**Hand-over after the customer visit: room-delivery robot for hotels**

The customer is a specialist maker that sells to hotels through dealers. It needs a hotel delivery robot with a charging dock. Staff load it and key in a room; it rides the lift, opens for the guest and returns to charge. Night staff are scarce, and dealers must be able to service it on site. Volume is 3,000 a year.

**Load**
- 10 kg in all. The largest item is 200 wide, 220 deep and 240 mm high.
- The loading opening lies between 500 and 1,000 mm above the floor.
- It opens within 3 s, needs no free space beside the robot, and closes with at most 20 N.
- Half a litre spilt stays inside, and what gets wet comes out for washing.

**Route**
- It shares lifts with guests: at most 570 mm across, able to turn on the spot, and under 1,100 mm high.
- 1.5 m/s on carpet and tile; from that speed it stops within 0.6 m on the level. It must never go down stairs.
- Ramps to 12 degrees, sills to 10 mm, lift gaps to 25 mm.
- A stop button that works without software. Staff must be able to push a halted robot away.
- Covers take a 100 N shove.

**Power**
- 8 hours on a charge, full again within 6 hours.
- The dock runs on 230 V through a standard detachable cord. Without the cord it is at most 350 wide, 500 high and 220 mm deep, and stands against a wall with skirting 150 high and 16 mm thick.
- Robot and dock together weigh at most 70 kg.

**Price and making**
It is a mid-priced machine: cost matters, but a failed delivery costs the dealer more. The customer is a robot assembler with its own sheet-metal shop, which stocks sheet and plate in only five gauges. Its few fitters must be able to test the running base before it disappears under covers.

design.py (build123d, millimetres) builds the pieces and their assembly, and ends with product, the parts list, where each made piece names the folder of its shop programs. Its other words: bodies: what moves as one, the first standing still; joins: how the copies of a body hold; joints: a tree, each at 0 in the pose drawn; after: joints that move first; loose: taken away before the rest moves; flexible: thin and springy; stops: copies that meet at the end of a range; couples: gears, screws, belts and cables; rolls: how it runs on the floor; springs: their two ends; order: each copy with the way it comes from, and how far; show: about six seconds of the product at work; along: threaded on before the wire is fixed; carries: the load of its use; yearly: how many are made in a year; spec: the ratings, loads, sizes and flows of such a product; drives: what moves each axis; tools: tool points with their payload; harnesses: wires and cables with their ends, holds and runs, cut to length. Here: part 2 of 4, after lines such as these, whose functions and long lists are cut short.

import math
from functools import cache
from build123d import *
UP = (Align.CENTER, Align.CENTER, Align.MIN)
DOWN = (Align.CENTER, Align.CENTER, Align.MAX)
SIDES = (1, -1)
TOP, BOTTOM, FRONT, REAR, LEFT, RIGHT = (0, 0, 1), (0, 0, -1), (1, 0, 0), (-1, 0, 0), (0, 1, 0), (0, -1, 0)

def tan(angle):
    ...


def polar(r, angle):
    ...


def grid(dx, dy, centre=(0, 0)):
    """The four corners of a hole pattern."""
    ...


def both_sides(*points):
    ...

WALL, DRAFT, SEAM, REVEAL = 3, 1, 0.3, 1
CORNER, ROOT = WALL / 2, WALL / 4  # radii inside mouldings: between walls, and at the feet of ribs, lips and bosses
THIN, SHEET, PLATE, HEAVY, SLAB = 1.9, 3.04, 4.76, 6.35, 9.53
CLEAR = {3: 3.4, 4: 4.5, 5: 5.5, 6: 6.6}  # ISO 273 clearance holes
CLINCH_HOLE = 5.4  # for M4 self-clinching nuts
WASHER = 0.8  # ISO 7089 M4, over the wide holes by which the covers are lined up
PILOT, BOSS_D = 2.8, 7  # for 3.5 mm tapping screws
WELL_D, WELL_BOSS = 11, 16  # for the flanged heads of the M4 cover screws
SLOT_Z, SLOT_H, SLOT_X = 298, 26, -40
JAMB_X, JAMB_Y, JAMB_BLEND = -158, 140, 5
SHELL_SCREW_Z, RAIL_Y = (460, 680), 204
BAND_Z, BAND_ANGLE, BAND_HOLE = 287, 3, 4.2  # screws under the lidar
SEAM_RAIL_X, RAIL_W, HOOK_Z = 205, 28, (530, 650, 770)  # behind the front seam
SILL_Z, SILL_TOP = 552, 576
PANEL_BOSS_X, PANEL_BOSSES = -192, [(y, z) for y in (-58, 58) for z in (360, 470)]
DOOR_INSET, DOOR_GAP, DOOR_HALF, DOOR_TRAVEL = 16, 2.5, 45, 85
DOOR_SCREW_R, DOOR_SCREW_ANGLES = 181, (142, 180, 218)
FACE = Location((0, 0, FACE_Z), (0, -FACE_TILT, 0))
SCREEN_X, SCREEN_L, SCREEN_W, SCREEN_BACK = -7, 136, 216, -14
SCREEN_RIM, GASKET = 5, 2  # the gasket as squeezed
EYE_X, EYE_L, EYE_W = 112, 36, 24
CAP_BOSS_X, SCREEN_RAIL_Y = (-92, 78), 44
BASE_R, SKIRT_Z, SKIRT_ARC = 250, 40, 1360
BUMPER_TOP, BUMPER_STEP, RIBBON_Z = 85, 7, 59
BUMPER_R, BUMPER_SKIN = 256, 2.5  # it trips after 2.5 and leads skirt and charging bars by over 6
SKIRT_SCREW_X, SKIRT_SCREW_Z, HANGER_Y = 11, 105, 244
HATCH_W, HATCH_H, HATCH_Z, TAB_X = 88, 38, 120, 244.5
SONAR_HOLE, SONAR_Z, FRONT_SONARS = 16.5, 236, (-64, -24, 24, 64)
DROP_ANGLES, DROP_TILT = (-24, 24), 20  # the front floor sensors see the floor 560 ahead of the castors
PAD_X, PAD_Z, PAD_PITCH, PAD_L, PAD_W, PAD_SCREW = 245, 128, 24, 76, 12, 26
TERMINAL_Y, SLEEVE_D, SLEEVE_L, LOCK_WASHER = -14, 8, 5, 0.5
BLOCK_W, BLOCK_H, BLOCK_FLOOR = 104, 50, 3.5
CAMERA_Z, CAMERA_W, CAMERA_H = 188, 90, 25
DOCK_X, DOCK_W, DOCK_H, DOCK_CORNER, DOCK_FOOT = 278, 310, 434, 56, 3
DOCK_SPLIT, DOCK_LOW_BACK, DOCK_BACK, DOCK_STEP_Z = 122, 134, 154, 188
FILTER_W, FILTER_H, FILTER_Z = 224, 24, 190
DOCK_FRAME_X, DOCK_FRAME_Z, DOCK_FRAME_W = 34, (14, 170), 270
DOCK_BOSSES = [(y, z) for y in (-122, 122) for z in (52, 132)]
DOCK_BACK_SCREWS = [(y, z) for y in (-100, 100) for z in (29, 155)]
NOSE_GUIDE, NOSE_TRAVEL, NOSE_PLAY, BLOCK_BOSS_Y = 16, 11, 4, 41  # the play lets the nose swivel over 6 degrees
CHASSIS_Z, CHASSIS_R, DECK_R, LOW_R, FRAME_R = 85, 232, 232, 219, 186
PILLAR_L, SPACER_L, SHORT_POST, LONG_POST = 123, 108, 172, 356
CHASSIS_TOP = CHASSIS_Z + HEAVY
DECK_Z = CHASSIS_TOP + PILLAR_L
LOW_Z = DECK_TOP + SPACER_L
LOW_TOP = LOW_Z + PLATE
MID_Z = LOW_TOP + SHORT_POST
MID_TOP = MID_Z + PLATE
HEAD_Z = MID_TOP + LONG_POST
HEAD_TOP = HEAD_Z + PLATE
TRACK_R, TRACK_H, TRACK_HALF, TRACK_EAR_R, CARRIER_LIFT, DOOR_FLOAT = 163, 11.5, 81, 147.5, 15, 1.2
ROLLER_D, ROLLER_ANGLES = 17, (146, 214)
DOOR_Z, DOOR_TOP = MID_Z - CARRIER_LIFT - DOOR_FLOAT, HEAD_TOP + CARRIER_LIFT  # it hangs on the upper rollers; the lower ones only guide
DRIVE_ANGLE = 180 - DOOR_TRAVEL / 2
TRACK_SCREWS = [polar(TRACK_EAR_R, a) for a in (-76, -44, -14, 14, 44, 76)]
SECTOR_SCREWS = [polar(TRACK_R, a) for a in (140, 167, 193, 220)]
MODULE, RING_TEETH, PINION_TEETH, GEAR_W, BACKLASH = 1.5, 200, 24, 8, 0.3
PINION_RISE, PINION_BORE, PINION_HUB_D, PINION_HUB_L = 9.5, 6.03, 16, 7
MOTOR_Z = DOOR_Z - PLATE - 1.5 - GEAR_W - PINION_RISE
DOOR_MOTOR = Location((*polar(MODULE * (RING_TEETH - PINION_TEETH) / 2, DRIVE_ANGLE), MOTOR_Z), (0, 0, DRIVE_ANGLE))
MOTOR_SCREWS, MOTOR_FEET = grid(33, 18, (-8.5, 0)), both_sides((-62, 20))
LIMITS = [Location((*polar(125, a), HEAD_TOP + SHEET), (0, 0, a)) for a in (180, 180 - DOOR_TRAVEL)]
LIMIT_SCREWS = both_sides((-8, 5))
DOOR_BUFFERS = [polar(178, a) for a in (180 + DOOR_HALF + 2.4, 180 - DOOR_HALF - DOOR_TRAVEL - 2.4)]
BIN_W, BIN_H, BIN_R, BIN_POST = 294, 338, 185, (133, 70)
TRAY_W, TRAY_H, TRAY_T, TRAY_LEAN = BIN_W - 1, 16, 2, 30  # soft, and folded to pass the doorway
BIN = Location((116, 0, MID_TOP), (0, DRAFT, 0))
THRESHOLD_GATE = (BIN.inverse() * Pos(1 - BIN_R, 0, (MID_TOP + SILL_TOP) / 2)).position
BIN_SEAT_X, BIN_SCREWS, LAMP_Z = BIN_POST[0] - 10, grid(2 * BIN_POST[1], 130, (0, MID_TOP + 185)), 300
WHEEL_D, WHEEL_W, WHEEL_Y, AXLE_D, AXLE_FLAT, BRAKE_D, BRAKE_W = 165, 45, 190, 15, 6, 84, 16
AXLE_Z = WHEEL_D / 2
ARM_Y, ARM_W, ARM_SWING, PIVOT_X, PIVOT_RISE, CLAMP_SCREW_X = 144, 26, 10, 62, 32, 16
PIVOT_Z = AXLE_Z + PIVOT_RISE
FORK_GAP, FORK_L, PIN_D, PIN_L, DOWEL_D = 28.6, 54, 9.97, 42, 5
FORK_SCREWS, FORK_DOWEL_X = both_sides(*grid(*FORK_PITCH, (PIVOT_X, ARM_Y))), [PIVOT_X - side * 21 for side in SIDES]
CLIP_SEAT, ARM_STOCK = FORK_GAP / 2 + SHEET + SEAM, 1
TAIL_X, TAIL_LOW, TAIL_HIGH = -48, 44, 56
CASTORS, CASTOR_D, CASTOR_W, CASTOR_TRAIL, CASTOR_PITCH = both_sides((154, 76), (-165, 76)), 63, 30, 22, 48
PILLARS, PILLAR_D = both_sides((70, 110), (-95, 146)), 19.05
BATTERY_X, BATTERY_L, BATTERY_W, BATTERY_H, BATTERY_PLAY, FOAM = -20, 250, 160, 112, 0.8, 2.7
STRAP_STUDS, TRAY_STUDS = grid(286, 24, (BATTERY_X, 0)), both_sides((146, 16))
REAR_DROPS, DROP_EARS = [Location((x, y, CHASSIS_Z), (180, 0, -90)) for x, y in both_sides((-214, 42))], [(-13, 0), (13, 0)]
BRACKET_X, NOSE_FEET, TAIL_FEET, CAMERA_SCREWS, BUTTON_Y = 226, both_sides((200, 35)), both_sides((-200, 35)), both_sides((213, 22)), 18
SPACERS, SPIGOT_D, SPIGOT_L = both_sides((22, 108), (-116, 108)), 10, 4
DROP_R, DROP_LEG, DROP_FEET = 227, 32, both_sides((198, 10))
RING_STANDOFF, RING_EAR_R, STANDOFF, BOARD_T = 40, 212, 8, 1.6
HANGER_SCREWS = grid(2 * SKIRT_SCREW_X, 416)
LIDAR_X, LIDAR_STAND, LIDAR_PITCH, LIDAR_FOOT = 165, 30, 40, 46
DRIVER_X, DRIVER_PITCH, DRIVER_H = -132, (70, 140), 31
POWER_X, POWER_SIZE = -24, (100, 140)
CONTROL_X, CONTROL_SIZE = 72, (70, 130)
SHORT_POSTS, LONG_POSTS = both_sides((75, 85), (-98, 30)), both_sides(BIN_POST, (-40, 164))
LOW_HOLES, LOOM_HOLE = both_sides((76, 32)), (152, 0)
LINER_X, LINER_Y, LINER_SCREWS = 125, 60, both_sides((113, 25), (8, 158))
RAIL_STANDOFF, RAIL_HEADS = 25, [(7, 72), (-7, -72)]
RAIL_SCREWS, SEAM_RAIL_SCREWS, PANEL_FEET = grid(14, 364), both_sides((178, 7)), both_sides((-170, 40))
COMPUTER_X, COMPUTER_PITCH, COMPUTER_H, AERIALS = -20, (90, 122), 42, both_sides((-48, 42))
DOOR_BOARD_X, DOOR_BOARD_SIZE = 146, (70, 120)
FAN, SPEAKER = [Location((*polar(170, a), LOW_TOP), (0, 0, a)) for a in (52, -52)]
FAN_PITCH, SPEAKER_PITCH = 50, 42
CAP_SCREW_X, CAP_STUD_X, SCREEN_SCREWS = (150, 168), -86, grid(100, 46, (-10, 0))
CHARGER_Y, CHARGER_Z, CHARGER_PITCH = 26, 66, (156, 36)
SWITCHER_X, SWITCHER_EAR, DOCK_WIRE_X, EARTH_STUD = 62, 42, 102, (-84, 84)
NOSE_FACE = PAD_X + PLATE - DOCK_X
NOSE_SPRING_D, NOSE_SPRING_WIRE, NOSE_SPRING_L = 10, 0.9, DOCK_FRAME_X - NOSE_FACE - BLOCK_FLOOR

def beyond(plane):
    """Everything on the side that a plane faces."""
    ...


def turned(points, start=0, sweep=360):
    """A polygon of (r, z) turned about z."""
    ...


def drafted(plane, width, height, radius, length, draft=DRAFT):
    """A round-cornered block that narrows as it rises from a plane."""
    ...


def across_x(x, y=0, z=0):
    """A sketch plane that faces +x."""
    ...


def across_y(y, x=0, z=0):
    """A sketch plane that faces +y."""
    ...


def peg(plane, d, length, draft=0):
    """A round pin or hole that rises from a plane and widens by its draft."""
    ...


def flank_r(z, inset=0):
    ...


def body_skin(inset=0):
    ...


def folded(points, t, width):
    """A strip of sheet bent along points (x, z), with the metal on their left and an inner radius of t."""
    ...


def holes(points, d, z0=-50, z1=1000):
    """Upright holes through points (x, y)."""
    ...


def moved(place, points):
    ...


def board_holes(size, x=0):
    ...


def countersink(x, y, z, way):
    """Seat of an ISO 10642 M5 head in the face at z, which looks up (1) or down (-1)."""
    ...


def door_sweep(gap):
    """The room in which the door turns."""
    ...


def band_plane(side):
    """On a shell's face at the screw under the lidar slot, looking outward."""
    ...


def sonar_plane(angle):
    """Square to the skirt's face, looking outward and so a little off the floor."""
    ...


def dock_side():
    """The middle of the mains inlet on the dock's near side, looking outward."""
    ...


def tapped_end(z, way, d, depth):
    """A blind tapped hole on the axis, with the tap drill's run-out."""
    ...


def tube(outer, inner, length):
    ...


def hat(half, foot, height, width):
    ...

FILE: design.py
def contact_cup(depth, boss_length):
    """An insulating cup, open at z = 0, that carries two contact bars."""
    with BuildPart() as cup:
        add(drafted(Plane.XY, BLOCK_W, BLOCK_H, 5, depth))
        add(drafted(Plane.XY, BLOCK_W - 5, BLOCK_H - 5, 2.5, depth - BLOCK_FLOOR), mode=Mode.SUBTRACT)
        fillet(cup.edges(Select.LAST).group_by(Axis.Z)[-1], CORNER)
        for side in SIDES:
            tip = Plane((side * BLOCK_BOSS_Y, 0, depth - BLOCK_FLOOR - boss_length))
            add(peg(tip, BOSS_D, boss_length, DRAFT))
            add(peg(tip, PILOT, boss_length, -0.6), mode=Mode.SUBTRACT)
        add(holes(grid(2 * PAD_SCREW, PAD_PITCH), CLEAR[3]) + holes(both_sides((TERMINAL_Y, PAD_PITCH / 2)), SLEEVE_D + 1), mode=Mode.SUBTRACT)
    return cup.part


def make_charge_block():
    depth = PAD_X - PLATE - BRACKET_X
    return contact_cup(depth, depth - BLOCK_FLOOR)


def make_contact_bar():
    with BuildPart() as bar:
        with BuildSketch():
            RectangleRounded(PAD_L, PAD_W, 4)
            with GridLocations(2 * PAD_SCREW, 0, 2, 1):
                Circle(1.5, mode=Mode.SUBTRACT)
            with Locations((TERMINAL_Y, 0)):
                Circle(2, mode=Mode.SUBTRACT)
        extrude(amount=PLATE)
    return bar.part


def make_button_bracket():
    with BuildPart() as bracket:
        add(folded([(192, CHASSIS_TOP + THIN), (BRACKET_X, CHASSIS_TOP + THIN), (BRACKET_X, HATCH_Z + 20)], THIN, 86))
        add(holes(NOSE_FEET, CLEAR[4]) + [peg(across_x(BRACKET_X, side * BUTTON_Y, HATCH_Z), 16.2, -THIN) for side in SIDES], mode=Mode.SUBTRACT)
    return bracket.part


def drop_seat(down):
    """On the leg of a floor sensor's bracket, looking ahead and down."""
    fall, back = polar(down, DROP_TILT)
    return Plane((DROP_R - back, 0, DECK_Z - fall), RIGHT, (1, 0, -tan(DROP_TILT)))


def make_drop_bracket():
    tip = drop_seat(DROP_LEG).origin
    with BuildPart() as bracket:
        add(folded([(tip.X, tip.Z), (DROP_R, DECK_Z), (DROP_FEET[0][0] - 8, DECK_Z)], THIN, 38))
        add(holes(DROP_FEET, CLEAR[4]) + [drop_seat(DROP_LEG - 12).location * hole for hole in holes(DROP_EARS, 3, -THIN, 0)], mode=Mode.SUBTRACT)
    return bracket.part


def make_skirt_hanger():
    with BuildPart() as hanger:
        add(Rot(0, 0, 90) * folded([(HANGER_Y, SKIRT_SCREW_Z - 9), (HANGER_Y, SKIRT_SCREW_Z + 11), (DECK_R - 1, DECK_Z), (198, DECK_Z)], THIN, 36))
        add(holes(HANGER_SCREWS, CLEAR[5]) + [peg(across_y(HANGER_Y, side * SKIRT_SCREW_X, SKIRT_SCREW_Z), CLINCH_HOLE, -THIN) for side in SIDES], mode=Mode.SUBTRACT)
    return hanger.part


def make_lidar_stand():
    with BuildPart() as stand:
        add(Rot(0, 0, 90) * hat(33, 22, LIDAR_STAND - THIN, 56))
        add(holes(grid(LIDAR_PITCH, LIDAR_PITCH), CLEAR[3]) + holes(both_sides((0, LIDAR_FOOT)), CLEAR[4]), mode=Mode.SUBTRACT)
    return stand.part


def board(size):
    with BuildPart() as card:
        with BuildSketch():
            Rectangle(*size)
            with Locations(*board_holes(size)):
                Circle(1.6, mode=Mode.SUBTRACT)
        extrude(amount=BOARD_T)
    return card.part


def make_power_board():
    return board(POWER_SIZE)


def make_chassis_board():
    return board(CONTROL_SIZE)


def make_door_board():
    return board(DOOR_BOARD_SIZE)


# ---------------------------------------------------------------- upper frame, bin and door drive

def lidar_field(back, z0, z1, draft=2):
    """The 250 degrees that the lidar sees, with the rear wall set back."""
    with BuildPart() as field:
        for z in (z0, z1):
            shift = back + (z - SLOT_Z) * tan(draft)
            x, y = LINER_X - shift, LINER_Y - shift * tan(22.5)
            with BuildSketch(Plane.XY.offset(z)):
                Polygon((x, -y), (x - 250, -y - 250), (300, -y - 250), (300, y + 250), (x - 250, y + 250), (x, y), align=None)
        loft(ruled=True)
    return field.part


def apron_field():
    """The outline of the lug under the liner's floor that both shells are screwed to."""
    return drafted(Plane((220, 0, SLOT_Z - WALL)), 40, 42, 3, BAND_Z - SLOT_Z + WALL - 7, 3)


def make_slot_liner(drilled=True):
    with BuildPart() as liner:
        add(lidar_field(WALL, SLOT_Z - WALL, LOW_Z))
        add(lidar_field(19, LOW_Z - WALL, LOW_Z))
        add(lidar_field(0, SLOT_Z, LOW_Z), mode=Mode.SUBTRACT)
        for back, z in ((0, SLOT_Z), (WALL, LOW_Z - WALL)):  # where the rear wall meets floor and flange
            middles = [(LINER_X - back, 0), *both_sides((0, LINER_X + LINER_Y - back))]
            fillet([liner.edges().sort_by_distance((x, y, z))[0] for x, y in middles], CORNER)
        add(body_skin(WALL + 0.5), mode=Mode.INTERSECT)
        add((apron_field() & body_skin(WALL)) - body_skin(WALL + 4))
        add(holes([(LIDAR_X, 0)], 54) + holes(LINER_SCREWS, CLEAR[4]), mode=Mode.SUBTRACT)
        if drilled:  # for M3 heat-set inserts
            add([peg(band_plane(side), 4, -10) for side in SIDES], mode=Mode.SUBTRACT)
    return liner.part


def make_lower_plate():
    with BuildPart() as plate:
        with BuildSketch():
            Circle(LOW_R)
            with Locations(*both_sides((JAMB_X - 4, JAMB_Y + 14))):  # notches for the shells' jambs
                RectangleRounded(18, 40, 3, mode=Mode.SUBTRACT)
            for place, length in ((FAN, 42), (SPEAKER, 32)):  # grilles into the lidar slot
                with Locations(Pos(0, 0, -LOW_TOP) * place):
                    with GridLocations(0, 11, 1, 4):
                        SlotOverall(length, 6, mode=Mode.SUBTRACT)
        extrude(amount=PLATE)
        add(holes(SPACERS, CLEAR[6]) + holes(SHORT_POSTS + PANEL_FEET, CLEAR[5]) + holes(LOW_HOLES, 30), mode=Mode.SUBTRACT)
        add([countersink(x, y, 0, -1) for x, y in SHORT_POSTS], mode=Mode.SUBTRACT)
        add(holes(LINER_SCREWS + RAIL_SCREWS + grid(*COMPUTER_PITCH, (COMPUTER_X, 0)) + moved(FAN, grid(FAN_PITCH, FAN_PITCH)), 4), mode=Mode.SUBTRACT)
        add(holes(board_holes(DOOR_BOARD_SIZE, DOOR_BOARD_X) + moved(SPEAKER, grid(SPEAKER_PITCH, SPEAKER_PITCH)), 3), mode=Mode.SUBTRACT)
    return plate.part


def make_middle_plate():
    with BuildPart() as plate:
        Cylinder(FRAME_R, PLATE, align=UP)
        add(holes(SHORT_POSTS + LONG_POSTS, CLEAR[5]) + holes([LOOM_HOLE], 30), mode=Mode.SUBTRACT)
        add([countersink(x, y, PLATE, 1) for x, y in SHORT_POSTS] + [countersink(x, y, 0, -1) for x, y in LONG_POSTS], mode=Mode.SUBTRACT)
        add(holes(SEAM_RAIL_SCREWS + moved(DOOR_MOTOR, MOTOR_FEET), 4) + holes(moved(Rot(0, 0, DRIVE_ANGLE), TRACK_SCREWS), 3), mode=Mode.SUBTRACT)
    return plate.part


def make_head_plate():
    with BuildPart() as plate:
        Cylinder(FRAME_R, PLATE, align=UP)
        add(holes(LONG_POSTS, CLEAR[5]) + holes([LOOM_HOLE], 30) + holes(both_sides(*[(x, SCREEN_RAIL_Y) for x in CAP_SCREW_X]), CLEAR[4]), mode=Mode.SUBTRACT)
        add([countersink(x, y, PLATE, 1) for x, y in LONG_POSTS], mode=Mode.SUBTRACT)
        add(holes(DOOR_BUFFERS + RAIL_HEADS + SEAM_RAIL_SCREWS + both_sides((CAP_STUD_X, SCREEN_RAIL_Y)), 4), mode=Mode.SUBTRACT)
        add(holes(moved(Rot(0, 0, DRIVE_ANGLE), TRACK_SCREWS) + [p for place in LIMITS for p in moved(place, LIMIT_SCREWS)], 3), mode=Mode.SUBTRACT)
    return plate.part


def post_outline():
    """20 x 20 profile with slot 6."""
    side = [(10, -9.4), (10, -3.1), (8.2, -3.1), (8.2, -5.5), (6.6, -5.5), (4.2, -3.1), (4.2, 3.1), (6.6, 5.5), (8.2, 5.5), (8.2, 3.1), (10, 3.1), (10, 9.4)]
    return [(c * x - s * y, s * x + c * y) for c, s in ((1, 0), (0, 1), (-1, 0), (0, -1)) for x, y in side]


def frame_post(length):
    with BuildPart() as post:
        with BuildSketch():
            Polygon(*post_outline(), align=None)
        extrude(amount=length)
        add(tapped_end(0, 1, 5, 14) + tapped_end(length, -1, 5, 14), mode=Mode.SUBTRACT)
    return post.part


def make_short_post():
    return frame_post(SHORT_POST)


def make_long_post():
    return frame_post(LONG_POST)


def make_shell_rail():
    top = HEAD_TOP + RAIL_STANDOFF + PLATE
    with BuildPart() as rail:  # it bridges the door's path, from the lower plate to the head plate
        add(Rot(0, 0, 90) * folded([(173, LOW_TOP), (RAIL_Y, LOW_TOP), (RAIL_Y, SHELL_SCREW_Z[1] + 14), (222, top), (63, top)], PLATE, RAIL_W))
        add(holes(RAIL_SCREWS, CLEAR[4], z1=MID_Z) + holes(RAIL_HEADS, CLEAR[5]), mode=Mode.SUBTRACT)
        add([peg(across_y(RAIL_Y, z=z), 4, -PLATE) for z in SHELL_SCREW_Z], mode=Mode.SUBTRACT)
    return rail.part


def make_seam_rail():
    toe = SEAM_RAIL_SCREWS[0][0] - 7
    with BuildPart() as rail:  # both shells hook over it
        add(folded([(toe, MID_Z - PLATE), (SEAM_RAIL_X, MID_Z - PLATE), (SEAM_RAIL_X, HEAD_TOP + PLATE), (toe, HEAD_TOP + PLATE)], PLATE, RAIL_W))
        add(holes(SEAM_RAIL_SCREWS, CLEAR[4]), mode=Mode.SUBTRACT)
    return rail.part


def make_panel_bracket():
    top = PANEL_BOSSES[1][1] + 8
    with BuildPart() as bracket:
        add(folded([(PANEL_BOSS_X, top), (PANEL_BOSS_X, LOW_TOP), (-160, LOW_TOP)], PLATE, 134))
        with BuildSketch(across_x(PANEL_BOSS_X, 0, top)):  # round the stop button's funnel
            RectangleRounded(88, 140, 10)
        extrude(amount=PLATE, mode=Mode.SUBTRACT)
        add(holes(PANEL_FEET, 4) + [peg(across_x(PANEL_BOSS_X, y, z), 4.2, PLATE) for y, z in PANEL_BOSSES], mode=Mode.SUBTRACT)
    return bracket.part


def bin_form(inset=0):
    """The bin, from its back wall at x = 0; its floor starts at z = 0."""
    back = Plane((-inset, 0, BIN_H / 2 + WALL), (0, 1, 0), (-1, 0, 0))
    more = 2 * (WALL - inset + inset * tan(DRAFT))
    with BuildPart() as form:
        add(drafted(back, BIN_W + more, BIN_H + more, 8 - inset, 360, -DRAFT))
        fillet(form.faces().sort_by(Axis.X)[-1].edges(), 7 - inset)
    return form.part


def bin_mouth():
    """What lies beyond the bin's mouth. The mouth follows the door, and where the door never passes a cheek runs on to the shell."""
    with BuildPart() as cheek:
        with BuildSketch(Plane.XZ.offset(BIN_W / 2)):
            Polygon((0, MID_TOP), (0, HEAD_Z - 5), (JAMB_X + WALL + 1, HEAD_Z - 12), (JAMB_X + WALL + 1, MID_TOP + 12), align=None)
        extrude(amount=50, dir=RIGHT)
        add(body_skin(WALL + 1), mode=Mode.INTERSECT)
    return BIN.inverse() * (beyond(-Plane.YZ) - door_sweep(-WALL - DOOR_GAP) - cheek.part)


def bin_beads(inset=0):
    """Two beads stiffen the bin's back, and are screwed to the posts behind it."""
    height = WELL_D + 2 * (WALL - inset)
    return [BIN.inverse() * drafted(across_x(BIN_SEAT_X - inset, 0, z), 2 * y + height, height, height / 2 - 0.5, -9, -3) for y, z in BIN_SCREWS if y > 0]


def make_cargo_bin():
    with BuildPart() as liner:
        add([bin_form(), *bin_beads()])
        add([bin_form(WALL), *bin_beads(WALL)], mode=Mode.SUBTRACT)
        add(bin_mouth(), mode=Mode.SUBTRACT)
        add([BIN.inverse() * peg(across_x(BIN_SEAT_X, y, z), CLEAR[4], -WALL, 3) for y, z in BIN_SCREWS] + [peg(across_x(0, 0, LAMP_Z), 22.3, -WALL)], mode=Mode.SUBTRACT)
    return liner.part


def make_bin_threshold():
    with BuildPart() as wall:  # cemented into the bin's mouth: it stops the tray, and keeps a spill in the bin
        add(BIN.inverse() * turned([(BIN_R - WALL, MID_TOP), (BIN_R, MID_TOP), (BIN_R, SILL_TOP), (BIN_R - WALL, SILL_TOP - 1)], 115, 130))
        add(bin_form(WALL), mode=Mode.INTERSECT)
        add(peg(across_x(*THRESHOLD_GATE), 6, -2, -10))  # pad for the gate, behind the sill
    return wall.part


def tray_form(inset=0):
    with BuildPart() as form:
        for z in (inset, TRAY_H):
            less = inset + (TRAY_H - z) * tan(TRAY_LEAN)
            back, half = 112 - less, TRAY_W / 2 - less
            wide = half + (back + 200) * tan(DRAFT)  # it widens toward the door, as the bin does
            with BuildSketch(Plane.XY.offset(z)) as outline:
                Circle(BIN_R - WALL - 2 - less)
                Rectangle(200, 400, align=(Align.MIN, Align.CENTER))
                Polygon((back, half), (-200, wide), (-200, -wide), (back, -half), align=None, mode=Mode.INTERSECT)
                fillet(outline.vertices(), 14 - less)
        loft(ruled=True)
    return form.part


def make_spill_tray():
    with BuildPart() as tray:
        add(tray_form())
        add(tray_form(TRAY_T), mode=Mode.SUBTRACT)
    return tray.part


def make_door_track():
    inner, outer, t, lean = TRACK_R - ROLLER_D / 2 - 0.1, TRACK_R + ROLLER_D / 2 + 0.1, 2.5, 0.15
    section = [(TRACK_EAR_R - 5, 0), (outer + t + lean, 0), (outer + t, TRACK_H), (outer + lean, TRACK_H), (outer, t), (inner, t),
               (inner - lean, TRACK_H - 0.5), (inner - t, TRACK_H - 0.5), (inner - t - lean, t), (TRACK_EAR_R - 5 + lean, t)]
    with BuildPart() as track:  # the rollers' flanges ride on the taller, outer rim
        add(turned(section, -TRACK_HALF, 2 * TRACK_HALF))
        fillet([track.edges().sort_by_distance((r, 0, t))[0] for r in (inner - t - lean, inner, outer)], t / 2)  # at the rims' feet
        add(holes(TRACK_SCREWS, CLEAR[3]), mode=Mode.SUBTRACT)
    return track.part


def make_door_carrier():
    with BuildPart() as carrier:
        with BuildSketch() as outline:
            Circle(DOOR_SCREW_R + 5.5)
            Circle(TRACK_R - 10, mode=Mode.SUBTRACT)
            Polygon((0, 0), polar(400, 181 - DOOR_HALF), polar(400, 179 + DOOR_HALF), align=None, mode=Mode.INTERSECT)
            with Locations((-140, 0)):  # flag that passes 2 over the inductive limit switches
                Rectangle(38, 18)
            fillet(outline.vertices(), 3)
        extrude(amount=PLATE)
        add(holes([polar(DOOR_SCREW_R, a) for a in DOOR_SCREW_ANGLES], CLEAR[3]) + holes([polar(TRACK_R, a) for a in ROLLER_ANGLES], 4) + holes(SECTOR_SCREWS, 3), mode=Mode.SUBTRACT)
    return carrier.part


def make_sensor_shim():
    with BuildPart() as shim:
        with BuildSketch():
            RectangleRounded(30, 22, 3)
            with Locations(*LIMIT_SCREWS):
                Circle(CLEAR[3] / 2, mode=Mode.SUBTRACT)
        extrude(amount=SHEET)
    return shim.part


def make_door_roller():
    rim = CARRIER_LIFT - TRACK_H - 0.1
    bead = [(6.46, 2), (6.2, 1.9), (6.2, 1.75), (6.6, 1.4)]  # snaps over the bearing
    return turned([(10.5, 1.4), (10.5, rim), (ROLLER_D / 2, rim), (ROLLER_D / 2 - 0.1, 8.5), (5.5, 8.5), (5.5, 7), (6.46, 7), *bead])


def flank(teeth, radii, thickness, middle, side):
    """Points up one flank of a 20 degree involute tooth that is centred on the angle middle."""
    pitch_r = MODULE * teeth / 2
    base_r = pitch_r * math.cos(math.radians(20))

    def unrolled(r):
        angle = math.acos(min(base_r / r, 1))
        return math.tan(angle) - angle

    return [polar(r, middle + side * math.degrees(thickness / 2 / pitch_r + unrolled(pitch_r) - unrolled(r))) for r in radii]


def tooth(teeth, radii, thickness, foot_r):
    """One tooth along +x, or one gap of an inner gear, carried inward to foot_r."""
    right, left = (flank(teeth, radii, thickness, 0, side) for side in (-1, 1))
    with BuildSketch() as shape:
        with BuildLine():
            ThreePointArc(*right)
            Line(right[2], left[2])
            ThreePointArc(*left[::-1])
            Polyline(left[0], (foot_r, left[0][1]), (foot_r, right[0][1]), right[0])
        make_face()
    return shape.sketch


def make_door_sector():
    r, step = MODULE * RING_TEETH / 2, 360 / RING_TEETH
    gaps = math.ceil(DOOR_TRAVEL / step) + 5
    gap = tooth(RING_TEETH, (r - MODULE - 0.2, r, r + 1.25 * MODULE), (math.pi * MODULE + BACKLASH) / 2, r - 3)
    section = [(r - MODULE, 0), (r - MODULE, -GEAR_W), (r + 4.4, -GEAR_W), (r + 4.6, -WALL), (TRACK_R + 6, -WALL), (TRACK_R + 6.1, 0)]
    with BuildPart() as sector:
        add(turned(section, DRIVE_ANGLE - 3 * step, (gaps + 1) * step))
        with BuildSketch():
            with PolarLocations(0, gaps, DRIVE_ANGLE - 2 * step, gaps * step):
                add(gap)
        extrude(amount=-GEAR_W, mode=Mode.SUBTRACT)
        add(holes(SECTOR_SCREWS, CLEAR[3]) + holes([polar(TRACK_R, a) for a in ROLLER_ANGLES], CLEAR[5]), mode=Mode.SUBTRACT)
    return sector.part


def make_door_pinion():
    r = MODULE * PINION_TEETH / 2
    shape = tooth(PINION_TEETH, (r * math.cos(math.radians(20)), r, r + MODULE), (math.pi * MODULE - BACKLASH) / 2, r - 3)
    with BuildPart() as pinion:
        with BuildSketch():
            Circle(r - 1.25 * MODULE)
            with PolarLocations(0, PINION_TEETH):
                add(shape)
        extrude(amount=GEAR_W)
        Cylinder(PINION_HUB_D / 2, PINION_HUB_L, align=DOWN)
        with Locations(Plane((0, 0, -PINION_HUB_L), z_dir=BOTTOM)):  # slides on the motor's 6 mm shaft
            CounterSinkHole(PINION_BORE / 2, 3.4, counter_sink_angle=90)
        add(peg(across_x(0, 0, -PINION_HUB_L / 2), 4, PINION_HUB_D / 2), mode=Mode.SUBTRACT)  # M4 set screw, on the shaft's flat
    return pinion.part


def make_motor_bracket():
    rise = MID_Z - MOTOR_Z - THIN
    with BuildPart() as bracket:
        add(folded([(-72, rise), (-48, rise), (-48, 0), (15, 0)], THIN, 54))
        add(holes(MOTOR_SCREWS, CLEAR[3]) + holes([(0, 0)], 11), mode=Mode.SUBTRACT)
        with BuildSketch(Plane.XY.offset(rise)):  # slots set the mesh
            with Locations(*MOTOR_FEET):
                SlotOverall(6.5, CLEAR[4])
        extrude(amount=THIN, mode=Mode.SUBTRACT)
    return bracket.part


def make_screen_rail():
    low, high = [(FACE * Pos(x, 0, SCREEN_BACK - THIN)).position for x in (CAP_BOSS_X[0] - 12, CAP_BOSS_X[1] + 26)]
    toe = CAP_STUD_X + 8
    with BuildPart() as rail:
        add(folded([(toe, HEAD_TOP + THIN), (low.X, HEAD_TOP + THIN), (low.X, low.Z), (high.X, high.Z), (high.X, HEAD_TOP), (CAP_SCREW_X[1] + 8, HEAD_TOP)], THIN, 22))
        with BuildSketch(Plane((toe, 0, HEAD_TOP))):  # the toe slides under a stud's head
            SlotOverall(25, 7)
        extrude(amount=THIN, mode=Mode.SUBTRACT)
        add(holes([(x, 0) for x in CAP_SCREW_X], CLINCH_HOLE) + [FACE * peg(Plane((x, 0, SCREEN_BACK + 1)), 3.8, -4) for x in CAP_BOSS_X], mode=Mode.SUBTRACT)
    return rail.part


def make_screen_gasket():
    with BuildPart() as gasket:
        with BuildSketch():
            RectangleRounded(SCREEN_L + 2 * SCREEN_RIM, SCREEN_W + 2 * SCREEN_RIM, 3)
            RectangleRounded(SCREEN_L + 1, SCREEN_W + 1, 3, mode=Mode.SUBTRACT)
        extrude(amount=3)  # closed-cell foam, squeezed by a third
    return gasket.part


# ---------------------------------------------------------------- inside the dock

def make_dock_frame():
    (low, high), back = DOCK_FRAME_Z, DOCK_LOW_BACK - WALL
    tapped = grid(*CHARGER_PITCH, (CHARGER_Y, CHARGER_Z)) + [(side * BLOCK_BOSS_Y, PAD_Z) for side in SIDES]
    with BuildPart() as frame:
        add(folded([(back, high - 26), (back, high), (DOCK_FRAME_X, high), (DOCK_FRAME_X, low), (back, low), (back, low + 26)], SHEET, DOCK_FRAME_W))
        for d, points in ((4.2, DOCK_BOSSES), (3, tapped), (CLINCH_HOLE, [EARTH_STUD]), (30, [(0, PAD_Z)])):
            add([peg(across_x(DOCK_FRAME_X, y, z), d, SHEET) for y, z in points], mode=Mode.SUBTRACT)
        add([peg(across_x(back, y, z), 3, -SHEET) for y, z in DOCK_BACK_SCREWS], mode=Mode.SUBTRACT)
        add(holes(both_sides((SWITCHER_X, SWITCHER_EAR)), 3, high - 5) + holes([(DOCK_WIRE_X, 0)], 30, high - 5), mode=Mode.SUBTRACT)
    return frame.part


def make_dock_nose():
    with BuildPart() as nose:
        add(contact_cup(DOCK_FRAME_X - NOSE_TRAVEL - NOSE_FACE, 8))
        with BuildSketch():  # flange that stops on the housing's guide
            RectangleRounded(BLOCK_W + 12, BLOCK_H + 8, 8)
            RectangleRounded(BLOCK_W - 3, BLOCK_H - 3, 3.5, mode=Mode.SUBTRACT)
        extrude(amount=WALL)
        fillet(nose.faces().filter_by(Plane.XY).sort_by(Axis.Z)[1].inner_wires()[0].edges(), ROOT)
    return nose.part


def make_nose_spring():
    return tube(NOSE_SPRING_D, NOSE_SPRING_D - 2 * NOSE_SPRING_WIRE, NOSE_SPRING_L)


# ---------------------------------------------------------------- bought units

def block(length, width, height, radius=3, at=(0, 0, 0)):
    """A round-cornered case that stands on the point at."""
    with BuildPart() as case:
        with BuildSketch(Plane(at)):
            RectangleRounded(length, width, radius)
        extrude(amount=height)
    return case.part


PLUGS = {  # across, thick and how far each goes in
    "XT60": (13.6, 6.6, 8), "XT30": (10.2, 5.2, 6), "Mini-Fit 2x6": (26.4, 9.6, 9), "USB-A": (12, 4.5, 12), "USB-C": (8.3, 2.4, 6.5), "RJ45": (11.7, 6.6, 13),
    "JST PH 2": (5.8, 4.5, 4.5), "JST PH 3": (7.8, 4.5, 4.5), "JST PH 4": (9.8, 4.5, 4.5), "JST PH 6": (13.8, 4.5, 4.5),
    "JST XH 2": (7.3, 5.7, 5), "JST XH 4": (12.3, 5.7, 5), "JST GH 4": (6.2, 4.2, 3), "JST VH 3": (11.8, 8.5, 7),
}
PORTS = {  # the sockets and leads of the bought units, each looking outward
    "Hub stator": {"cable": ("lead", Plane((0, 0, ARM_Y - ARM_W / 2 - 2 - WHEEL_Y), FRONT, BOTTOM))},
    "Battery": {name: (kind, Plane((-BATTERY_L / 2, y, z), TOP, REAR)) for name, kind, y, z in (("pack", "XT60", -50, 88), ("data", "JST PH 3", -62, 62))},
    "Wheel driver": {name: (kind, Plane((x, y, DRIVER_H), row, TOP)) for name, kind, x, y, row in (
        ("supply", "XT60", 15, -25, LEFT), ("can", "JST PH 4", 32, 6, LEFT), ("left", "Mini-Fit 2x6", 22, 50, FRONT), ("right", "Mini-Fit 2x6", 22, -50, FRONT))},
    "Computer": {name: (kind, Plane((x, y, COMPUTER_H), LEFT, TOP)) for name, kind, x, y in (
        ("supply", "JST XH 4", 48, -8), ("lidar", "USB-A", 42, 20), ("camera", "USB-A", 42, 42), ("network", "RJ45", 20, -20), ("speaker", "JST PH 2", 48, -44))},
    "Screen board": {name: (kind, across_x(35, y, SCREEN_BACK - 10)) for name, kind, y in (("screen", "JST XH 2", -19), ("network", "RJ45", 0), ("camera", "JST GH 4", 19))},
    "Lidar": {"cable": ("lead", Plane((-28, 15, 18), LEFT, REAR))},
    "Depth camera": {"cable": ("USB-C", Plane((-5, 30, CAMERA_H / 2), LEFT, REAR))},
    "Top camera": {"cable": ("lead", Plane((-EYE_L / 2 - 3, 8, -7), LEFT, REAR))},
    **{sonar: {"cable": ("JST PH 3", Plane((0, 0, -20), FRONT, BOTTOM))} for sonar in ("Front sonar", "Rear sonar")},
    "Drop sensor": {"cable": ("JST PH 3", Plane((0, 6, 7), FRONT, LEFT))},
    "Bumper switch": {"cable": ("JST PH 2", Plane((BASE_R - BUMPER_STEP - 7, 0, RIBBON_Z), LEFT, REAR))},
    "Floor light": {"cable": ("JST PH 2", Plane((*polar(CHASSIS_R + 4, -32), 13), polar(1, 58), TOP))},
    "Arc light": {"cable": ("JST PH 2", Plane((196, 0, -WALL - 5), LEFT, REAR))},
    "Push button": {"cable": ("JST PH 2", Plane((0, 0, -27), FRONT, BOTTOM))},
    "Stop body": {"cable": ("JST XH 2", Plane((0, 0, -40), FRONT, BOTTOM))},
    "Door motor": {"cable": ("JST PH 6", Plane((-74.5, 0, -12.5), LEFT, REAR))},
    "Limit switch": {"cable": ("JST PH 3", Plane((-15, 0, 3), LEFT, REAR))},
    "Bin lamp": {"cable": ("JST PH 2", Plane((0, 0, -12), FRONT, BOTTOM))},
    "Fan": {"cable": ("lead", Plane((-10, -30, 8), FRONT, RIGHT))},
    "Speaker": {"cable": ("lead", Plane.XY.offset(30))},
    "Charger": {"in": ("JST VH 3", Plane((-72, 0, 28), LEFT, REAR)), "out": ("lead", Plane((72, 0, 28), LEFT, FRONT))},
    "Dock controller": {"in": ("XT30", Plane((0, 36, 16), FRONT, LEFT)), "out": ("XT30", Plane((0, -36, 16), FRONT, RIGHT))},
    "Mains inlet": {"tabs": ("spade 4.8", Plane((0, 0, -26), FRONT, BOTTOM))},
}


def sockets(unit):
    """The hollows that a unit's plugs go into."""
    return [plane.location * block(PLUGS[kind][0] + SEAM, PLUGS[kind][1] + SEAM, -PLUGS[kind][2], 0.3) for kind, plane in PORTS[unit].values() if kind in PLUGS]


def make_hub_stator():
    shoulder, tip = ARM_Y + ARM_W / 2 - WHEEL_Y, WHEEL_W / 2 + BRAKE_W
    with BuildPart() as stator:
        with BuildSketch():
            Circle(55)
            with PolarLocations(48, 27):
                Rectangle(20, 4, mode=Mode.SUBTRACT)
        extrude(amount=12, both=True)
        add([peg(Plane.XY.offset(tip), AXLE_D - 0.03, shoulder - ARM_W - 2 - tip), peg(Plane.XY.offset(shoulder), 20, 10), peg(Plane.XY.offset(-13.3), 20, 26.6)])
        chamfer(stator.edges().group_by(Axis.Z)[0], 0.8)
        with Locations((0, AXLE_FLAT + 5, shoulder)):
            Box(AXLE_D, 10, 40, align=DOWN, mode=Mode.SUBTRACT)
    return stator.part


def make_hub_rotor():
    half = WHEEL_W / 2
    return turned([(16, -half), (64, -half), (64, half), (16, half), (16, 13.5), (21, 13.5), (21, half - 3), (56, half - 3), (56, 3 - half), (21, 3 - half), (21, -13.5), (16, -13.5)])


def make_hub_brake():
    """Fast on the axle; springs press it on the rotor's cover until its coil is fed."""
    with BuildPart() as brake:
        add(Pos(0, 0, WHEEL_W / 2 + SEAM) * tube(BRAKE_D, AXLE_D, BRAKE_W))
        chamfer(brake.edges().group_by(Axis.Z)[-1].sort_by(SortBy.RADIUS)[-1], 2)
    return brake.part


def make_hub_tyre():
    with BuildPart() as tyre:
        Cylinder(WHEEL_D / 2, WHEEL_W)
        fillet(tyre.edges().filter_by(GeomType.CIRCLE), 8)
        Cylinder(64, WHEEL_W, mode=Mode.SUBTRACT)
        add([Pos(0, 0, z - 1) * tube(WHEEL_D + 2, WHEEL_D - 4, 2) for z in (-7, 7)], mode=Mode.SUBTRACT)
    return tyre.part


def make_hub_bearing():
    return tube(32, AXLE_D, 9)  # 6002-2RS


def make_castor_plate():
    with BuildPart() as plate:
        add(block(60, 60, -2, 5))
        add(turned([(0, -2), (14.5, -2), (18.5, -5.6), (4, -5.6), (4, -12.2), (5.8, -12.2), (3.6, -14), (0, -14)]))  # upper race and king pin
        add(holes(grid(CASTOR_PITCH, CASTOR_PITCH), 6.2), mode=Mode.SUBTRACT)
    return plate.part


def make_castor_fork():
    axle = CASTOR_D / 2 - CHASSIS_Z
    with BuildPart() as fork:
        with BuildSketch(Plane.XZ) as side:
            Polygon((20, -10), (-20, -10), (-CASTOR_TRAIL - 10, axle - 8), (-CASTOR_TRAIL + 7, axle - 8), (20, -18), align=None)
            fillet(side.vertices().group_by(Axis.Y)[0], 7)
        extrude(amount=CASTOR_W / 2 + 3, both=True)  # passes between the heads of the plate's screws
        with Locations((0, 0, -12)):
            Box(100, CASTOR_W + 2, 100, align=DOWN, mode=Mode.SUBTRACT)
        with Locations((0, 0, -10)):  # lower race
            Cone(20, 18.5, 4.2, align=UP)
        add(holes([(0, 0)], 8.2), mode=Mode.SUBTRACT)
        add(peg(across_y(-CASTOR_W / 2 - 6, -CASTOR_TRAIL, axle), 6, CASTOR_W + 12))
    return fork.part


def make_castor_wheel():
    with BuildPart() as wheel:
        Cylinder(CASTOR_D / 2, CASTOR_W)
        fillet(wheel.edges().filter_by(GeomType.CIRCLE), 2)  # leaves a flat tread wider than a lift's gap
        Cylinder(7.5, CASTOR_W + 1.6)
        Hole(3.1)
    return wheel.part


def make_pivot_bush():
    return turned([(5.02, 1), (9, 1), (9, 0), (6, 0), (6, -8.2), (5.7, -9), (5.02, -9)])


def make_dowel():
    with BuildPart() as dowel:
        Cylinder(DOWEL_D / 2, 10, align=UP)
        chamfer(dowel.edges().filter_by(GeomType.CIRCLE), 0.5)
    return dowel.part


def make_e_clip():
    with BuildPart() as clip:
        add(tube(16, 8, 1))
        with BuildSketch():
            Polygon((0, -3.3), (4, -3.3), (9, -6), (9, 6), (4, 3.3), (0, 3.3), align=None)
        extrude(amount=1, mode=Mode.SUBTRACT)
    return clip.part


def make_buffer(d):
    with BuildPart() as buffer:
        Cylinder(d / 2, d, align=UP)
        fillet(buffer.edges().group_by(Axis.Z)[-1], 1)
        Cylinder(2, 6, align=DOWN)
    return buffer.part


def make_battery():
    with BuildPart() as pack:
        Box(BATTERY_L, BATTERY_W, BATTERY_H, align=UP)
        fillet(pack.edges(), 4)
        add(sockets("Battery"), mode=Mode.SUBTRACT)
    return pack.part


def make_wheel_driver():
    with BuildPart() as driver:
        add([block(97, 150, 3), block(97, 128, DRIVER_H)])
        with Locations((-28, 0, DRIVER_H)):  # cooling fins
            with GridLocations(6, 0, 6, 1):
                Box(3, 116, 8, align=DOWN, mode=Mode.SUBTRACT)
        add(holes(grid(*DRIVER_PITCH), CLEAR[4]) + sockets("Wheel driver"), mode=Mode.SUBTRACT)
    return driver.part

def make_computer():
    with BuildPart() as computer:
        add([block(110, 134, 3), block(120, 110, COMPUTER_H)])
        with Locations((-22, 0, COMPUTER_H)):
            with GridLocations(6, 0, 6, 1):
                Box(3, 100, 8, align=DOWN, mode=Mode.SUBTRACT)
        add(holes(grid(*COMPUTER_PITCH), CLEAR[4]) + holes(AERIALS, 6.35, COMPUTER_H - 7) + sockets("Computer"), mode=Mode.SUBTRACT)  # SMA, 1/4-36
    return computer.part


def make_aerial():
    return turned([(0, -5), (3.175, -5), (3.175, 0), (5, 0), (5, 20), (3.5, 50), (0, 52)])


def make_lidar():
    with BuildPart() as lidar:
        add(block(56, 56, 43, 6))
        Cylinder(25, 73, align=UP)
        fillet(lidar.edges().group_by(Axis.Z)[-1], 4)
        add(holes(grid(LIDAR_PITCH, LIDAR_PITCH), 3, 0, 6), mode=Mode.SUBTRACT)
    return lidar.part


def make_depth_camera():
    with BuildPart() as camera:
        with BuildSketch(across_x(-5, 0, CAMERA_H / 2)):
            RectangleRounded(CAMERA_W, CAMERA_H, 6)
        extrude(amount=25)
        add([peg(across_x(20, y, CAMERA_H / 2), 9, -0.5) for y in (-32, -12, 12, 32)] + holes([(0, y) for _, y in CAMERA_SCREWS], 3, 0, 6) + sockets("Depth camera"), mode=Mode.SUBTRACT)
    return camera.part


def make_sonar():
    with BuildPart() as sonar:
        add(turned([(0, 0.4), (7, 0.4), (7, 0.8), (9, 0.8), (9.5, 0), (8, 0), (8, -10), (7, -10), (7, -20), (0, -20)]))
        add(sockets("Front sonar"), mode=Mode.SUBTRACT)
    return sonar.part


def make_drop_sensor():
    with BuildPart() as sensor:
        add([block(34, 12, 2), block(18, 12, 12, 1.5)])
        add(holes(DROP_EARS, CLEAR[3]) + holes([(-3.5, 0), (3.5, 0)], 5, 11.5) + sockets("Drop sensor"), mode=Mode.SUBTRACT)
    return sensor.part


def make_bumper_switch():
    seat, crest = BASE_R - BUMPER_STEP, BUMPER_R - BUMPER_SKIN - 0.5
    with BuildPart() as ribbon:
        add(turned([(seat, RIBBON_Z - 7), (crest, RIBBON_Z - 4), (crest, RIBBON_Z + 4), (seat, RIBBON_Z + 7)], -86, 172))
        add(peg(across_x(seat + 1, 0, RIBBON_Z), 8.6, -8))
        add(sockets("Bumper switch"), mode=Mode.SUBTRACT)
    return ribbon.part


def light_strip(unit, section, half):
    """An LED strip on an arc, with its socket."""
    with BuildPart() as strip:
        add([turned(section, -half, 2 * half), PORTS[unit]["cable"][1].location * block(8, 7, -7.5, 0.5)])
        add(sockets(unit), mode=Mode.SUBTRACT)
    return strip.part


def make_floor_light():
    return light_strip("Floor light", [(CHASSIS_R, 0), (CHASSIS_R + 4, 0), (CHASSIS_R + 4, 6), (CHASSIS_R, 6)], 64)


def make_arc_light():
    return light_strip("Arc light", [(197, -WALL), (202, -WALL), (202, -WALL - 2), (197, -WALL - 2)], 126)


def make_sill_brush():
    tips = flank_r(SILL_TOP, DOOR_INSET + WALL)
    return turned([(BIN_R, SILL_TOP - 8), (tips, SILL_TOP - 7), (tips, SILL_TOP - 2), (BIN_R, SILL_TOP - 1)], 130, 100)


def make_push_button():
    with BuildPart() as button:
        add(turned([(0, 1.5), (6, 1.5), (6, 2), (8, 2), (9, 0), (8, 0), (8, -20), (7, -20), (7, -27), (0, -27)]))
        add(sockets("Push button"), mode=Mode.SUBTRACT)
    return button.part


def make_panel_nut(d):
    with BuildPart() as nut:
        with BuildSketch():
            RegularPolygon(0.6 * d, 6, major_radius=False)
            Circle(d / 2, mode=Mode.SUBTRACT)
        extrude(amount=-d / 4)
    return nut.part


def make_stop_body():
    with BuildPart() as body:
        add(turned([(0, 7), (13.5, 7), (14.5, 6), (14.5, 0), (11, 0), (11, -14), (10.5, -14), (10.5, -40), (0, -40)]))
        add(sockets("Stop body"), mode=Mode.SUBTRACT)
    return body.part


def make_stop_head():
    with BuildPart() as head:
        add([peg(Plane.XY.offset(7), 18, 5), peg(Plane.XY.offset(12), 30, 11)])
        fillet(head.edges().group_by(Axis.Z)[-1], 6)
    return head.part


def make_door_motor():
    with BuildPart() as motor:
        add([block(46, 32, -25, 3, (-8.5, 0, 0)), peg(Plane.XY, 10, 0.8), peg(across_x(-31.5, 0, -12.5), 24.4, -31)])
        add(peg(across_x(-62.5, 0, -12.5), 23, -12))  # encoder
        add(holes([(0, 0)], 6.1) + holes(MOTOR_SCREWS, 3, -5, 0) + sockets("Door motor"), mode=Mode.SUBTRACT)
    return motor.part


def make_door_shaft():
    with BuildPart() as shaft:
        add(peg(Plane.XY.offset(-25), 6, 39))
        chamfer(shaft.edges().filter_by(GeomType.CIRCLE), 0.4)
        with Locations((5.5, 0, 3)):
            Box(6, 6, 11, align=UP, mode=Mode.SUBTRACT)
    return shaft.part


def make_bearing_inner():
    return tube(6.9, 4, 5)


def make_bearing_outer():
    return turned([(3.5, 0.3), (5.5, 0.3), (5.5, 0), (6.5, 0), (6.5, 5), (5.5, 5), (5.5, 4.7), (3.5, 4.7)])


def make_roller_spacer():
    return tube(6.5, 4.2, 2)


def make_limit_switch():
    with BuildPart() as switch:
        add(block(30, 18, 10, 2))
        with Locations((-10, 0, 6)):
            Box(12, 20, 5, align=UP, mode=Mode.SUBTRACT)
        add(holes(LIMIT_SCREWS, CLEAR[3]) + sockets("Limit switch"), mode=Mode.SUBTRACT)
    return switch.part


def make_bin_lamp():
    with BuildPart() as lamp:
        add(turned([(0, 6), (12, 5), (17, 2), (17, 0), (11, 0), (11, -12), (0, -12)]))
        add(sockets("Bin lamp"), mode=Mode.SUBTRACT)
    return lamp.part


def make_fan():
    with BuildPart() as fan:
        with BuildSketch():
            RectangleRounded(60, 60, 4)
            Circle(28.5, mode=Mode.SUBTRACT)
            Circle(13)
            with PolarLocations(20, 7):
                Rectangle(20, 1.5, rotation=20)
        extrude(amount=15)
        add(holes(grid(FAN_PITCH, FAN_PITCH), CLEAR[4]), mode=Mode.SUBTRACT)
    return fan.part


def make_fan_guard():
    with BuildPart() as guard:
        with BuildSketch():
            RectangleRounded(60, 60, 4)
            for r in (28, 22, 16, 10):
                Circle(r, mode=Mode.SUBTRACT)
                Circle(r - 4.5)
            with PolarLocations(0, 2, 45, 180):
                Rectangle(60, 2)
        extrude(amount=1)
        add(holes(grid(FAN_PITCH, FAN_PITCH), CLEAR[4]), mode=Mode.SUBTRACT)
    return guard.part


def make_speaker():
    with BuildPart() as speaker:
        add([block(52, 52, 2, 5), turned([(0, 2), (24, 2), (15, 16), (20, 16), (20, 30), (0, 30)])])
        Cone(22, 8, 10, align=UP, mode=Mode.SUBTRACT)
        add(holes(grid(SPEAKER_PITCH, SPEAKER_PITCH), CLEAR[3]), mode=Mode.SUBTRACT)
    return speaker.part


def make_touchscreen():
    with BuildPart() as screen:
        add([block(SCREEN_L, SCREEN_W, SCREEN_BACK), block(SCREEN_L + 2 * SCREEN_RIM, SCREEN_W + 2 * SCREEN_RIM, -SCREEN_BACK - WALL - GASKET, 3, (0, 0, SCREEN_BACK))])
        add(holes(SCREEN_SCREWS, 3, z1=SCREEN_BACK + 6), mode=Mode.SUBTRACT)
    return screen.part


def make_screen_board():
    with BuildPart() as card:
        add([block(length, 60, -height, 2, (-10, 0, SCREEN_BACK)) for length, height in ((110, BOARD_T), (90, 18))])
        add(holes(SCREEN_SCREWS, CLEAR[3]) + sockets("Screen board"), mode=Mode.SUBTRACT)
    return card.part


def make_top_camera():
    with BuildPart() as camera:
        with BuildSketch():
            SlotOverall(EYE_L, EYE_W)
        extrude(amount=-WALL)
        add(block(EYE_L + 6, EYE_W + 8, -8, 3, (0, 0, -WALL)))
    return camera.part


def make_charger():
    with BuildPart() as charger:
        add([block(168, 72, 3), block(144, 76, 46)])
        add(holes(grid(*CHARGER_PITCH), CLEAR[3]) + sockets("Charger"), mode=Mode.SUBTRACT)
    return charger.part


def make_dock_controller():
    with BuildPart() as controller:
        add([block(20, 96, 3), block(40, 72, 26), peg(across_x(-20, 0, FILTER_Z - DOCK_FRAME_Z[1]), 8, -10)])
        add(holes(both_sides((0, SWITCHER_EAR)), CLEAR[3]) + sockets("Dock controller"), mode=Mode.SUBTRACT)
    return controller.part


def make_mains_inlet():
    with BuildPart() as inlet:
        add([block(31, 51.5, 3), block(27.2, 47.2, -24, 1.5), block(19, 12, 6, 1, (0, 14, 0))])
        add(block(24, 16.5, -17, 2, (0, -13.5, 3)), mode=Mode.SUBTRACT)
        with Locations((13, 8, -15), (-13, 8, -15)):
            Box(4, 16, 12.5, align=UP, mode=Mode.SUBTRACT)
        with BuildSketch(Plane.XZ.offset(-8)):  # spring tongues that catch behind the wall
            Polygon((12.5, -16), (13.5, -16), (14.45, -WALL - 0.05), (13.45, -WALL - 0.05), align=None)
            mirror(about=Plane.YZ)
        extrude(amount=7, both=True)
        with Locations((-8, 0, -24), (0, 0, -24), (8, 0, -24)):
            Box(0.8, 4.8, 8, align=DOWN)
    return inlet.part


def make_cord_plug():
    with BuildPart() as plug:
        add([block(24, 16.5, -17, 2), drafted(Plane.XY, 28, 20, 6, 26, 5), peg(Plane.XY.offset(26), 12, 14, -6)])
    return plug.part


def make_dock_foot():
    return turned([(0, 0), (10, 0), (8.4, -DOCK_FOOT), (0, -DOCK_FOOT)])


def make_grommet(t, d=30, wall=3):
    r = d / 2
    return turned([(r - wall, -2), (r + 0.5, -2), (r + 1.5, 0), (r, 0), (r, t), (r + 1.5, t), (r + 0.5, t + 2), (r - wall, t + 2)])


def make_tie_mount():
    with BuildPart() as mount:
        add([block(19, 19, 1.5, 2), block(9, 9, 5, 1)])
        with Locations((0, 0, 1.5)):
            Box(4.5, 12, 2, align=UP, mode=Mode.SUBTRACT)
    return mount.part


def make_standoff(d, length):
    with BuildPart() as standoff:
        with BuildSketch():
            RegularPolygon(0.75 * d + 0.5, 6, major_radius=False)
        extrude(amount=length)
        Cylinder(d / 2, 1.5 * d, align=DOWN)
        add(peg(Plane.XY.offset(length), d, -2 * d), mode=Mode.SUBTRACT)
    return standoff.part


def make_spring_guide():
    return turned([(0, -4), (1.5, -4), (1.5, 0), (3.5, 0), (3.5, 29.5), (3, 30), (0, 30)])


def make_clinch_nut():
    return turned([(2, -0.9), (CLINCH_HOLE / 2, -0.9), (CLINCH_HOLE / 2, 0), (3.95, 0), (3.95, 2), (2, 2)])


def make_clinch_stud():
    return turned([(0, 0), (2, 0), (2, 9.5), (1.55, 10), (0, 10)])


def make_strap_nut():
    with BuildPart() as nut:
        with BuildSketch():
            RegularPolygon(3.5, 6, major_radius=False)
        extrude(amount=3.2)
        with Locations((0, 0, 3.2)):
            Cone(3.3, 2.8, 1.8, align=UP)
        add(holes([(0, 0)], 4), mode=Mode.SUBTRACT)
    return nut.part


def make_slot_nut():
    """For slot 6; the post's face is z = 0."""
    with BuildPart() as nut:
        with BuildSketch(Plane.XZ):
            Polygon((0, -5.3), (3.2, -5.3), (5.2, -3.3), (5.2, -1.8), (2.9, -1.8), (2.9, -0.8), (0, -0.8), align=None)
            mirror(about=Plane.YZ)
        extrude(amount=6, both=True)
        add(holes([(0, 0)], 4), mode=Mode.SUBTRACT)
    return nut.part


def make_terminal_sleeve():
    return tube(SLEEVE_D, 4.3, SLEEVE_L)  # carries the current and the screw's force from lug to bar, clear of the plastic


def with_key_socket(body, top, across):
    with BuildPart() as screw:
        add(body)
        with BuildSketch(Plane.XY.offset(top)):
            RegularPolygon(across / 2, 6, major_radius=False)
        extrude(amount=-1.95, mode=Mode.SUBTRACT)
    return screw.part


def make_cap_stud():
    return with_key_socket(turned([(0, -4.5), (2, -4.5), (2, 0), (3, 0), (3, 2.5), (5.5, 2.5), (5.5, 5), (0, 5)]), 5, 3)


def make_set_screw():
    return with_key_socket(turned([(0, -5), (1.55, -5), (2, -4.5), (2, 0), (0, 0)]), 0, 2)


def make_screw(name):
    """A screw by its standard and size; the origin is where it bears."""
    standard, size = name.split()
    d, length = (float(v) for v in size.lstrip("M").split("x"))
    with BuildPart() as screw:
        Cylinder(d / 2, length, align=DOWN)
        chamfer(screw.edges().group_by(Axis.Z)[0], 0.12 * d)
        if standard == "ISO10642":
            top = 0
            Cone(d / 2, 1.12 * d, 0.62 * d, align=DOWN)
        elif standard == "ISO4762":
            top = d
            Cylinder(0.75 * d + 0.5, top, align=UP)
        elif standard == "ISO7380-2":
            top = 0.55 * d
            Cylinder(0.85 * d, top, align=UP)
            fillet(screw.edges().group_by(Axis.Z)[-1], 0.3 * d)
            Cylinder({3: 6.9, 4: 9.4, 6: 13.6}[d] / 2, 0.2 * d, align=UP)
        else:
            top = 0.55 * d if standard == "ISO7380" else 0.8 * d
            Cylinder(min(0.95 * d, 5.25), top, align=UP)
            fillet(screw.edges().group_by(Axis.Z)[-1], 0.45 * d)
        with BuildSketch(Plane.XY.offset(top)):
            if standard == "TAPPING":
                Rectangle(0.9 * d, 0.2 * d)
                Rectangle(0.2 * d, 0.9 * d)
            else:
                RegularPolygon(({3: 2.5, 4: 3, 6: 5} if standard == "ISO4762" else {3: 2, 4: 2.5, 5: 3, 6: 4})[d] / 2, 6, major_radius=False)
        extrude(amount=-0.4 * d, mode=Mode.SUBTRACT)
    return screw.part


def make_washer():
    return tube(9, 4.3, WASHER)


def make_lock_washer():
    with BuildPart() as washer:
        with BuildSketch():
            Circle(4)
            Circle(2.15, mode=Mode.SUBTRACT)
            with PolarLocations(4, 11):
                Rectangle(1.8, 0.4, mode=Mode.SUBTRACT)
        extrude(amount=LOCK_WASHER)
    return washer.part


def make_insert():
    return turned([(1.5, 0), (2, 0), (2, -4), (1.5, -4)])


# ---------------------------------------------------------------- where the copies stand

HERE, FLIP, ABOUT = Location(), Rot(180, 0, 0), Rot(0, 0, 180)
DOCK = Pos(DOCK_X, 0, 0)


def on(z, points):
    return [Pos(x, y, z) for x, y in points]


def under(z, points):
    return [Pos(x, y, z) * FLIP for x, y in points]


def toward_dock(x, points):
    return [across_x(x, y, z).location for y, z in points]


def toward_door(x, points):
    return [place * FLIP for place in toward_dock(x, points)]


def paired(*places):
    """Each place, and the same half a turn round the robot."""
    return [turn * place for turn in (HERE, ABOUT) for place in places]


ARM_LINE = both_sides((0, ARM_Y))
HUBS = paired(Location((0, WHEEL_Y, AXLE_Z), (-90, 0, 0)))
PIVOTS = [Location((PIVOT_X, side * ARM_Y, PIVOT_Z), (-90, 0, 0)) for side in SIDES]
ROLLER_SPOTS = [polar(TRACK_R, a) for a in ROLLER_ANGLES]
ROLLERS = under(DOOR_TOP, ROLLER_SPOTS) + on(DOOR_Z, ROLLER_SPOTS)
DOOR_SPOTS = [polar(DOOR_SCREW_R, a) for a in DOOR_SCREW_ANGLES]
TRACK_SPOTS = moved(Rot(0, 0, DRIVE_ANGLE), TRACK_SCREWS)
DECK_BOARD_SPOTS = board_holes(POWER_SIZE, POWER_X) + board_holes(CONTROL_SIZE, CONTROL_X)
DOOR_BOARD_SPOTS = board_holes(DOOR_BOARD_SIZE, DOOR_BOARD_X)
BARS, BAR_SCREWS = [(0, PAD_Z + side * PAD_PITCH / 2) for side in SIDES], grid(2 * PAD_SCREW, PAD_PITCH, (0, PAD_Z))
BLOCK_BOSSES = [(side * BLOCK_BOSS_Y, PAD_Z) for side in SIDES]
TERMINALS = [(TERMINAL_Y, z) for _, z in BARS]
SLEEVES = toward_door(PAD_X - PLATE, TERMINALS) + toward_dock(PAD_X + PLATE, TERMINALS)
FRONT_DROPS = [Rot(0, 0, a) * drop_seat(DROP_LEG - 12).location for a in DROP_ANGLES]
BUTTONS = [(side * BUTTON_Y, HATCH_Z) for side in SIDES]
SONARS = [sonar_plane(a) for a in (*FRONT_SONARS, 180)]
CAP_SCREWS = both_sides(*[(x, SCREEN_RAIL_Y) for x in CAP_SCREW_X])
SKIRT_SEATS = paired(*[across_y(HANGER_Y, side * SKIRT_SCREW_X, SKIRT_SCREW_Z).location for side in SIDES])
RAIL_SEATS = on(LOW_TOP + PLATE, RAIL_SCREWS) + on(HEAD_TOP + RAIL_STANDOFF + PLATE, RAIL_HEADS)
PINION = DOOR_MOTOR * Pos(0, 0, PINION_RISE)
WEB_X = DOCK_X + DOCK_FRAME_X
INLET = DOCK * dock_side().location

PLACES = {
    "Chassis plate": [Pos(0, 0, CHASSIS_Z)],
    "Castor plate": on(CHASSIS_Z, CASTORS),
    "Castor fork": on(CHASSIS_Z, CASTORS),
    "Castor wheel": [Location((x - CASTOR_TRAIL, y, CASTOR_D / 2), (90, 0, 0)) for x, y in CASTORS],
    "Castor shoe": [Pos(0, 0, CHASSIS_Z + HEAVY / 2) * turn for turn in (HERE, FLIP)],
    "Fork dowel": on(CHASSIS_Z, both_sides(*[(x, ARM_Y) for x in FORK_DOWEL_X])),
    "Pivot fork": on(CHASSIS_TOP, ARM_LINE),
    "Pivot pin": PIVOTS,
    "E-clip": [place * turn * Location((0, 0, CLIP_SEAT + 0.05), (0, 0, 180)) for place in PIVOTS for turn in (HERE, FLIP)],
    "Pivot bush": [place * turn * Pos(0, 0, ARM_W / 2) for place in PIVOTS for turn in (HERE, FLIP)],
    "Swing arm": [place * Rot(90, 0, 0) for place in on(AXLE_Z, ARM_LINE)],
    "Axle clamp": under(AXLE_Z - AXLE_FLAT, ARM_LINE),
    "Hub stator": HUBS,
    "Hub rotor": HUBS,
    "Hub brake": HUBS,
    "Hub tyre": HUBS,
    "Hub bearing": [place * turn * Pos(0, 0, 13.5) for place in HUBS for turn in (HERE, FLIP)],
    "Buffer standoff": under(DECK_Z, both_sides((TAIL_X, ARM_Y))),
    "Arm buffer": under(DECK_Z - RING_STANDOFF, both_sides((TAIL_X, ARM_Y))) + on(CHASSIS_TOP, both_sides((TAIL_X, ARM_Y))),
    "Deck pillar": on(CHASSIS_TOP, PILLARS),
    "Battery tray": [Pos(0, 0, CHASSIS_TOP)],
    "Tray stud": on(CHASSIS_TOP, TRAY_STUDS),
    "Strap stud": on(CHASSIS_TOP, STRAP_STUDS),
    "Strap nut": on(CHASSIS_TOP + 2 * THIN, STRAP_STUDS),
    "Battery": [Pos(BATTERY_X, 0, CHASSIS_TOP + THIN)],
    "Battery pad": [Pos(BATTERY_X, 0, CHASSIS_TOP + THIN + BATTERY_H + FOAM) * FLIP],
    "Battery strap": [Pos(0, 0, CHASSIS_TOP + THIN)],
    "Drop bracket": [Rot(0, 0, a) for a in DROP_ANGLES],
    "Drop sensor": FRONT_DROPS + REAR_DROPS,
    "Floor light": paired(Pos(0, 0, CHASSIS_Z)),
    "Nose bracket": [HERE],
    "Charge block": toward_dock(BRACKET_X, [(0, PAD_Z)]),
    "Contact bar": toward_door(PAD_X, BARS) + toward_dock(PAD_X, BARS),
    "Terminal sleeve": SLEEVES,
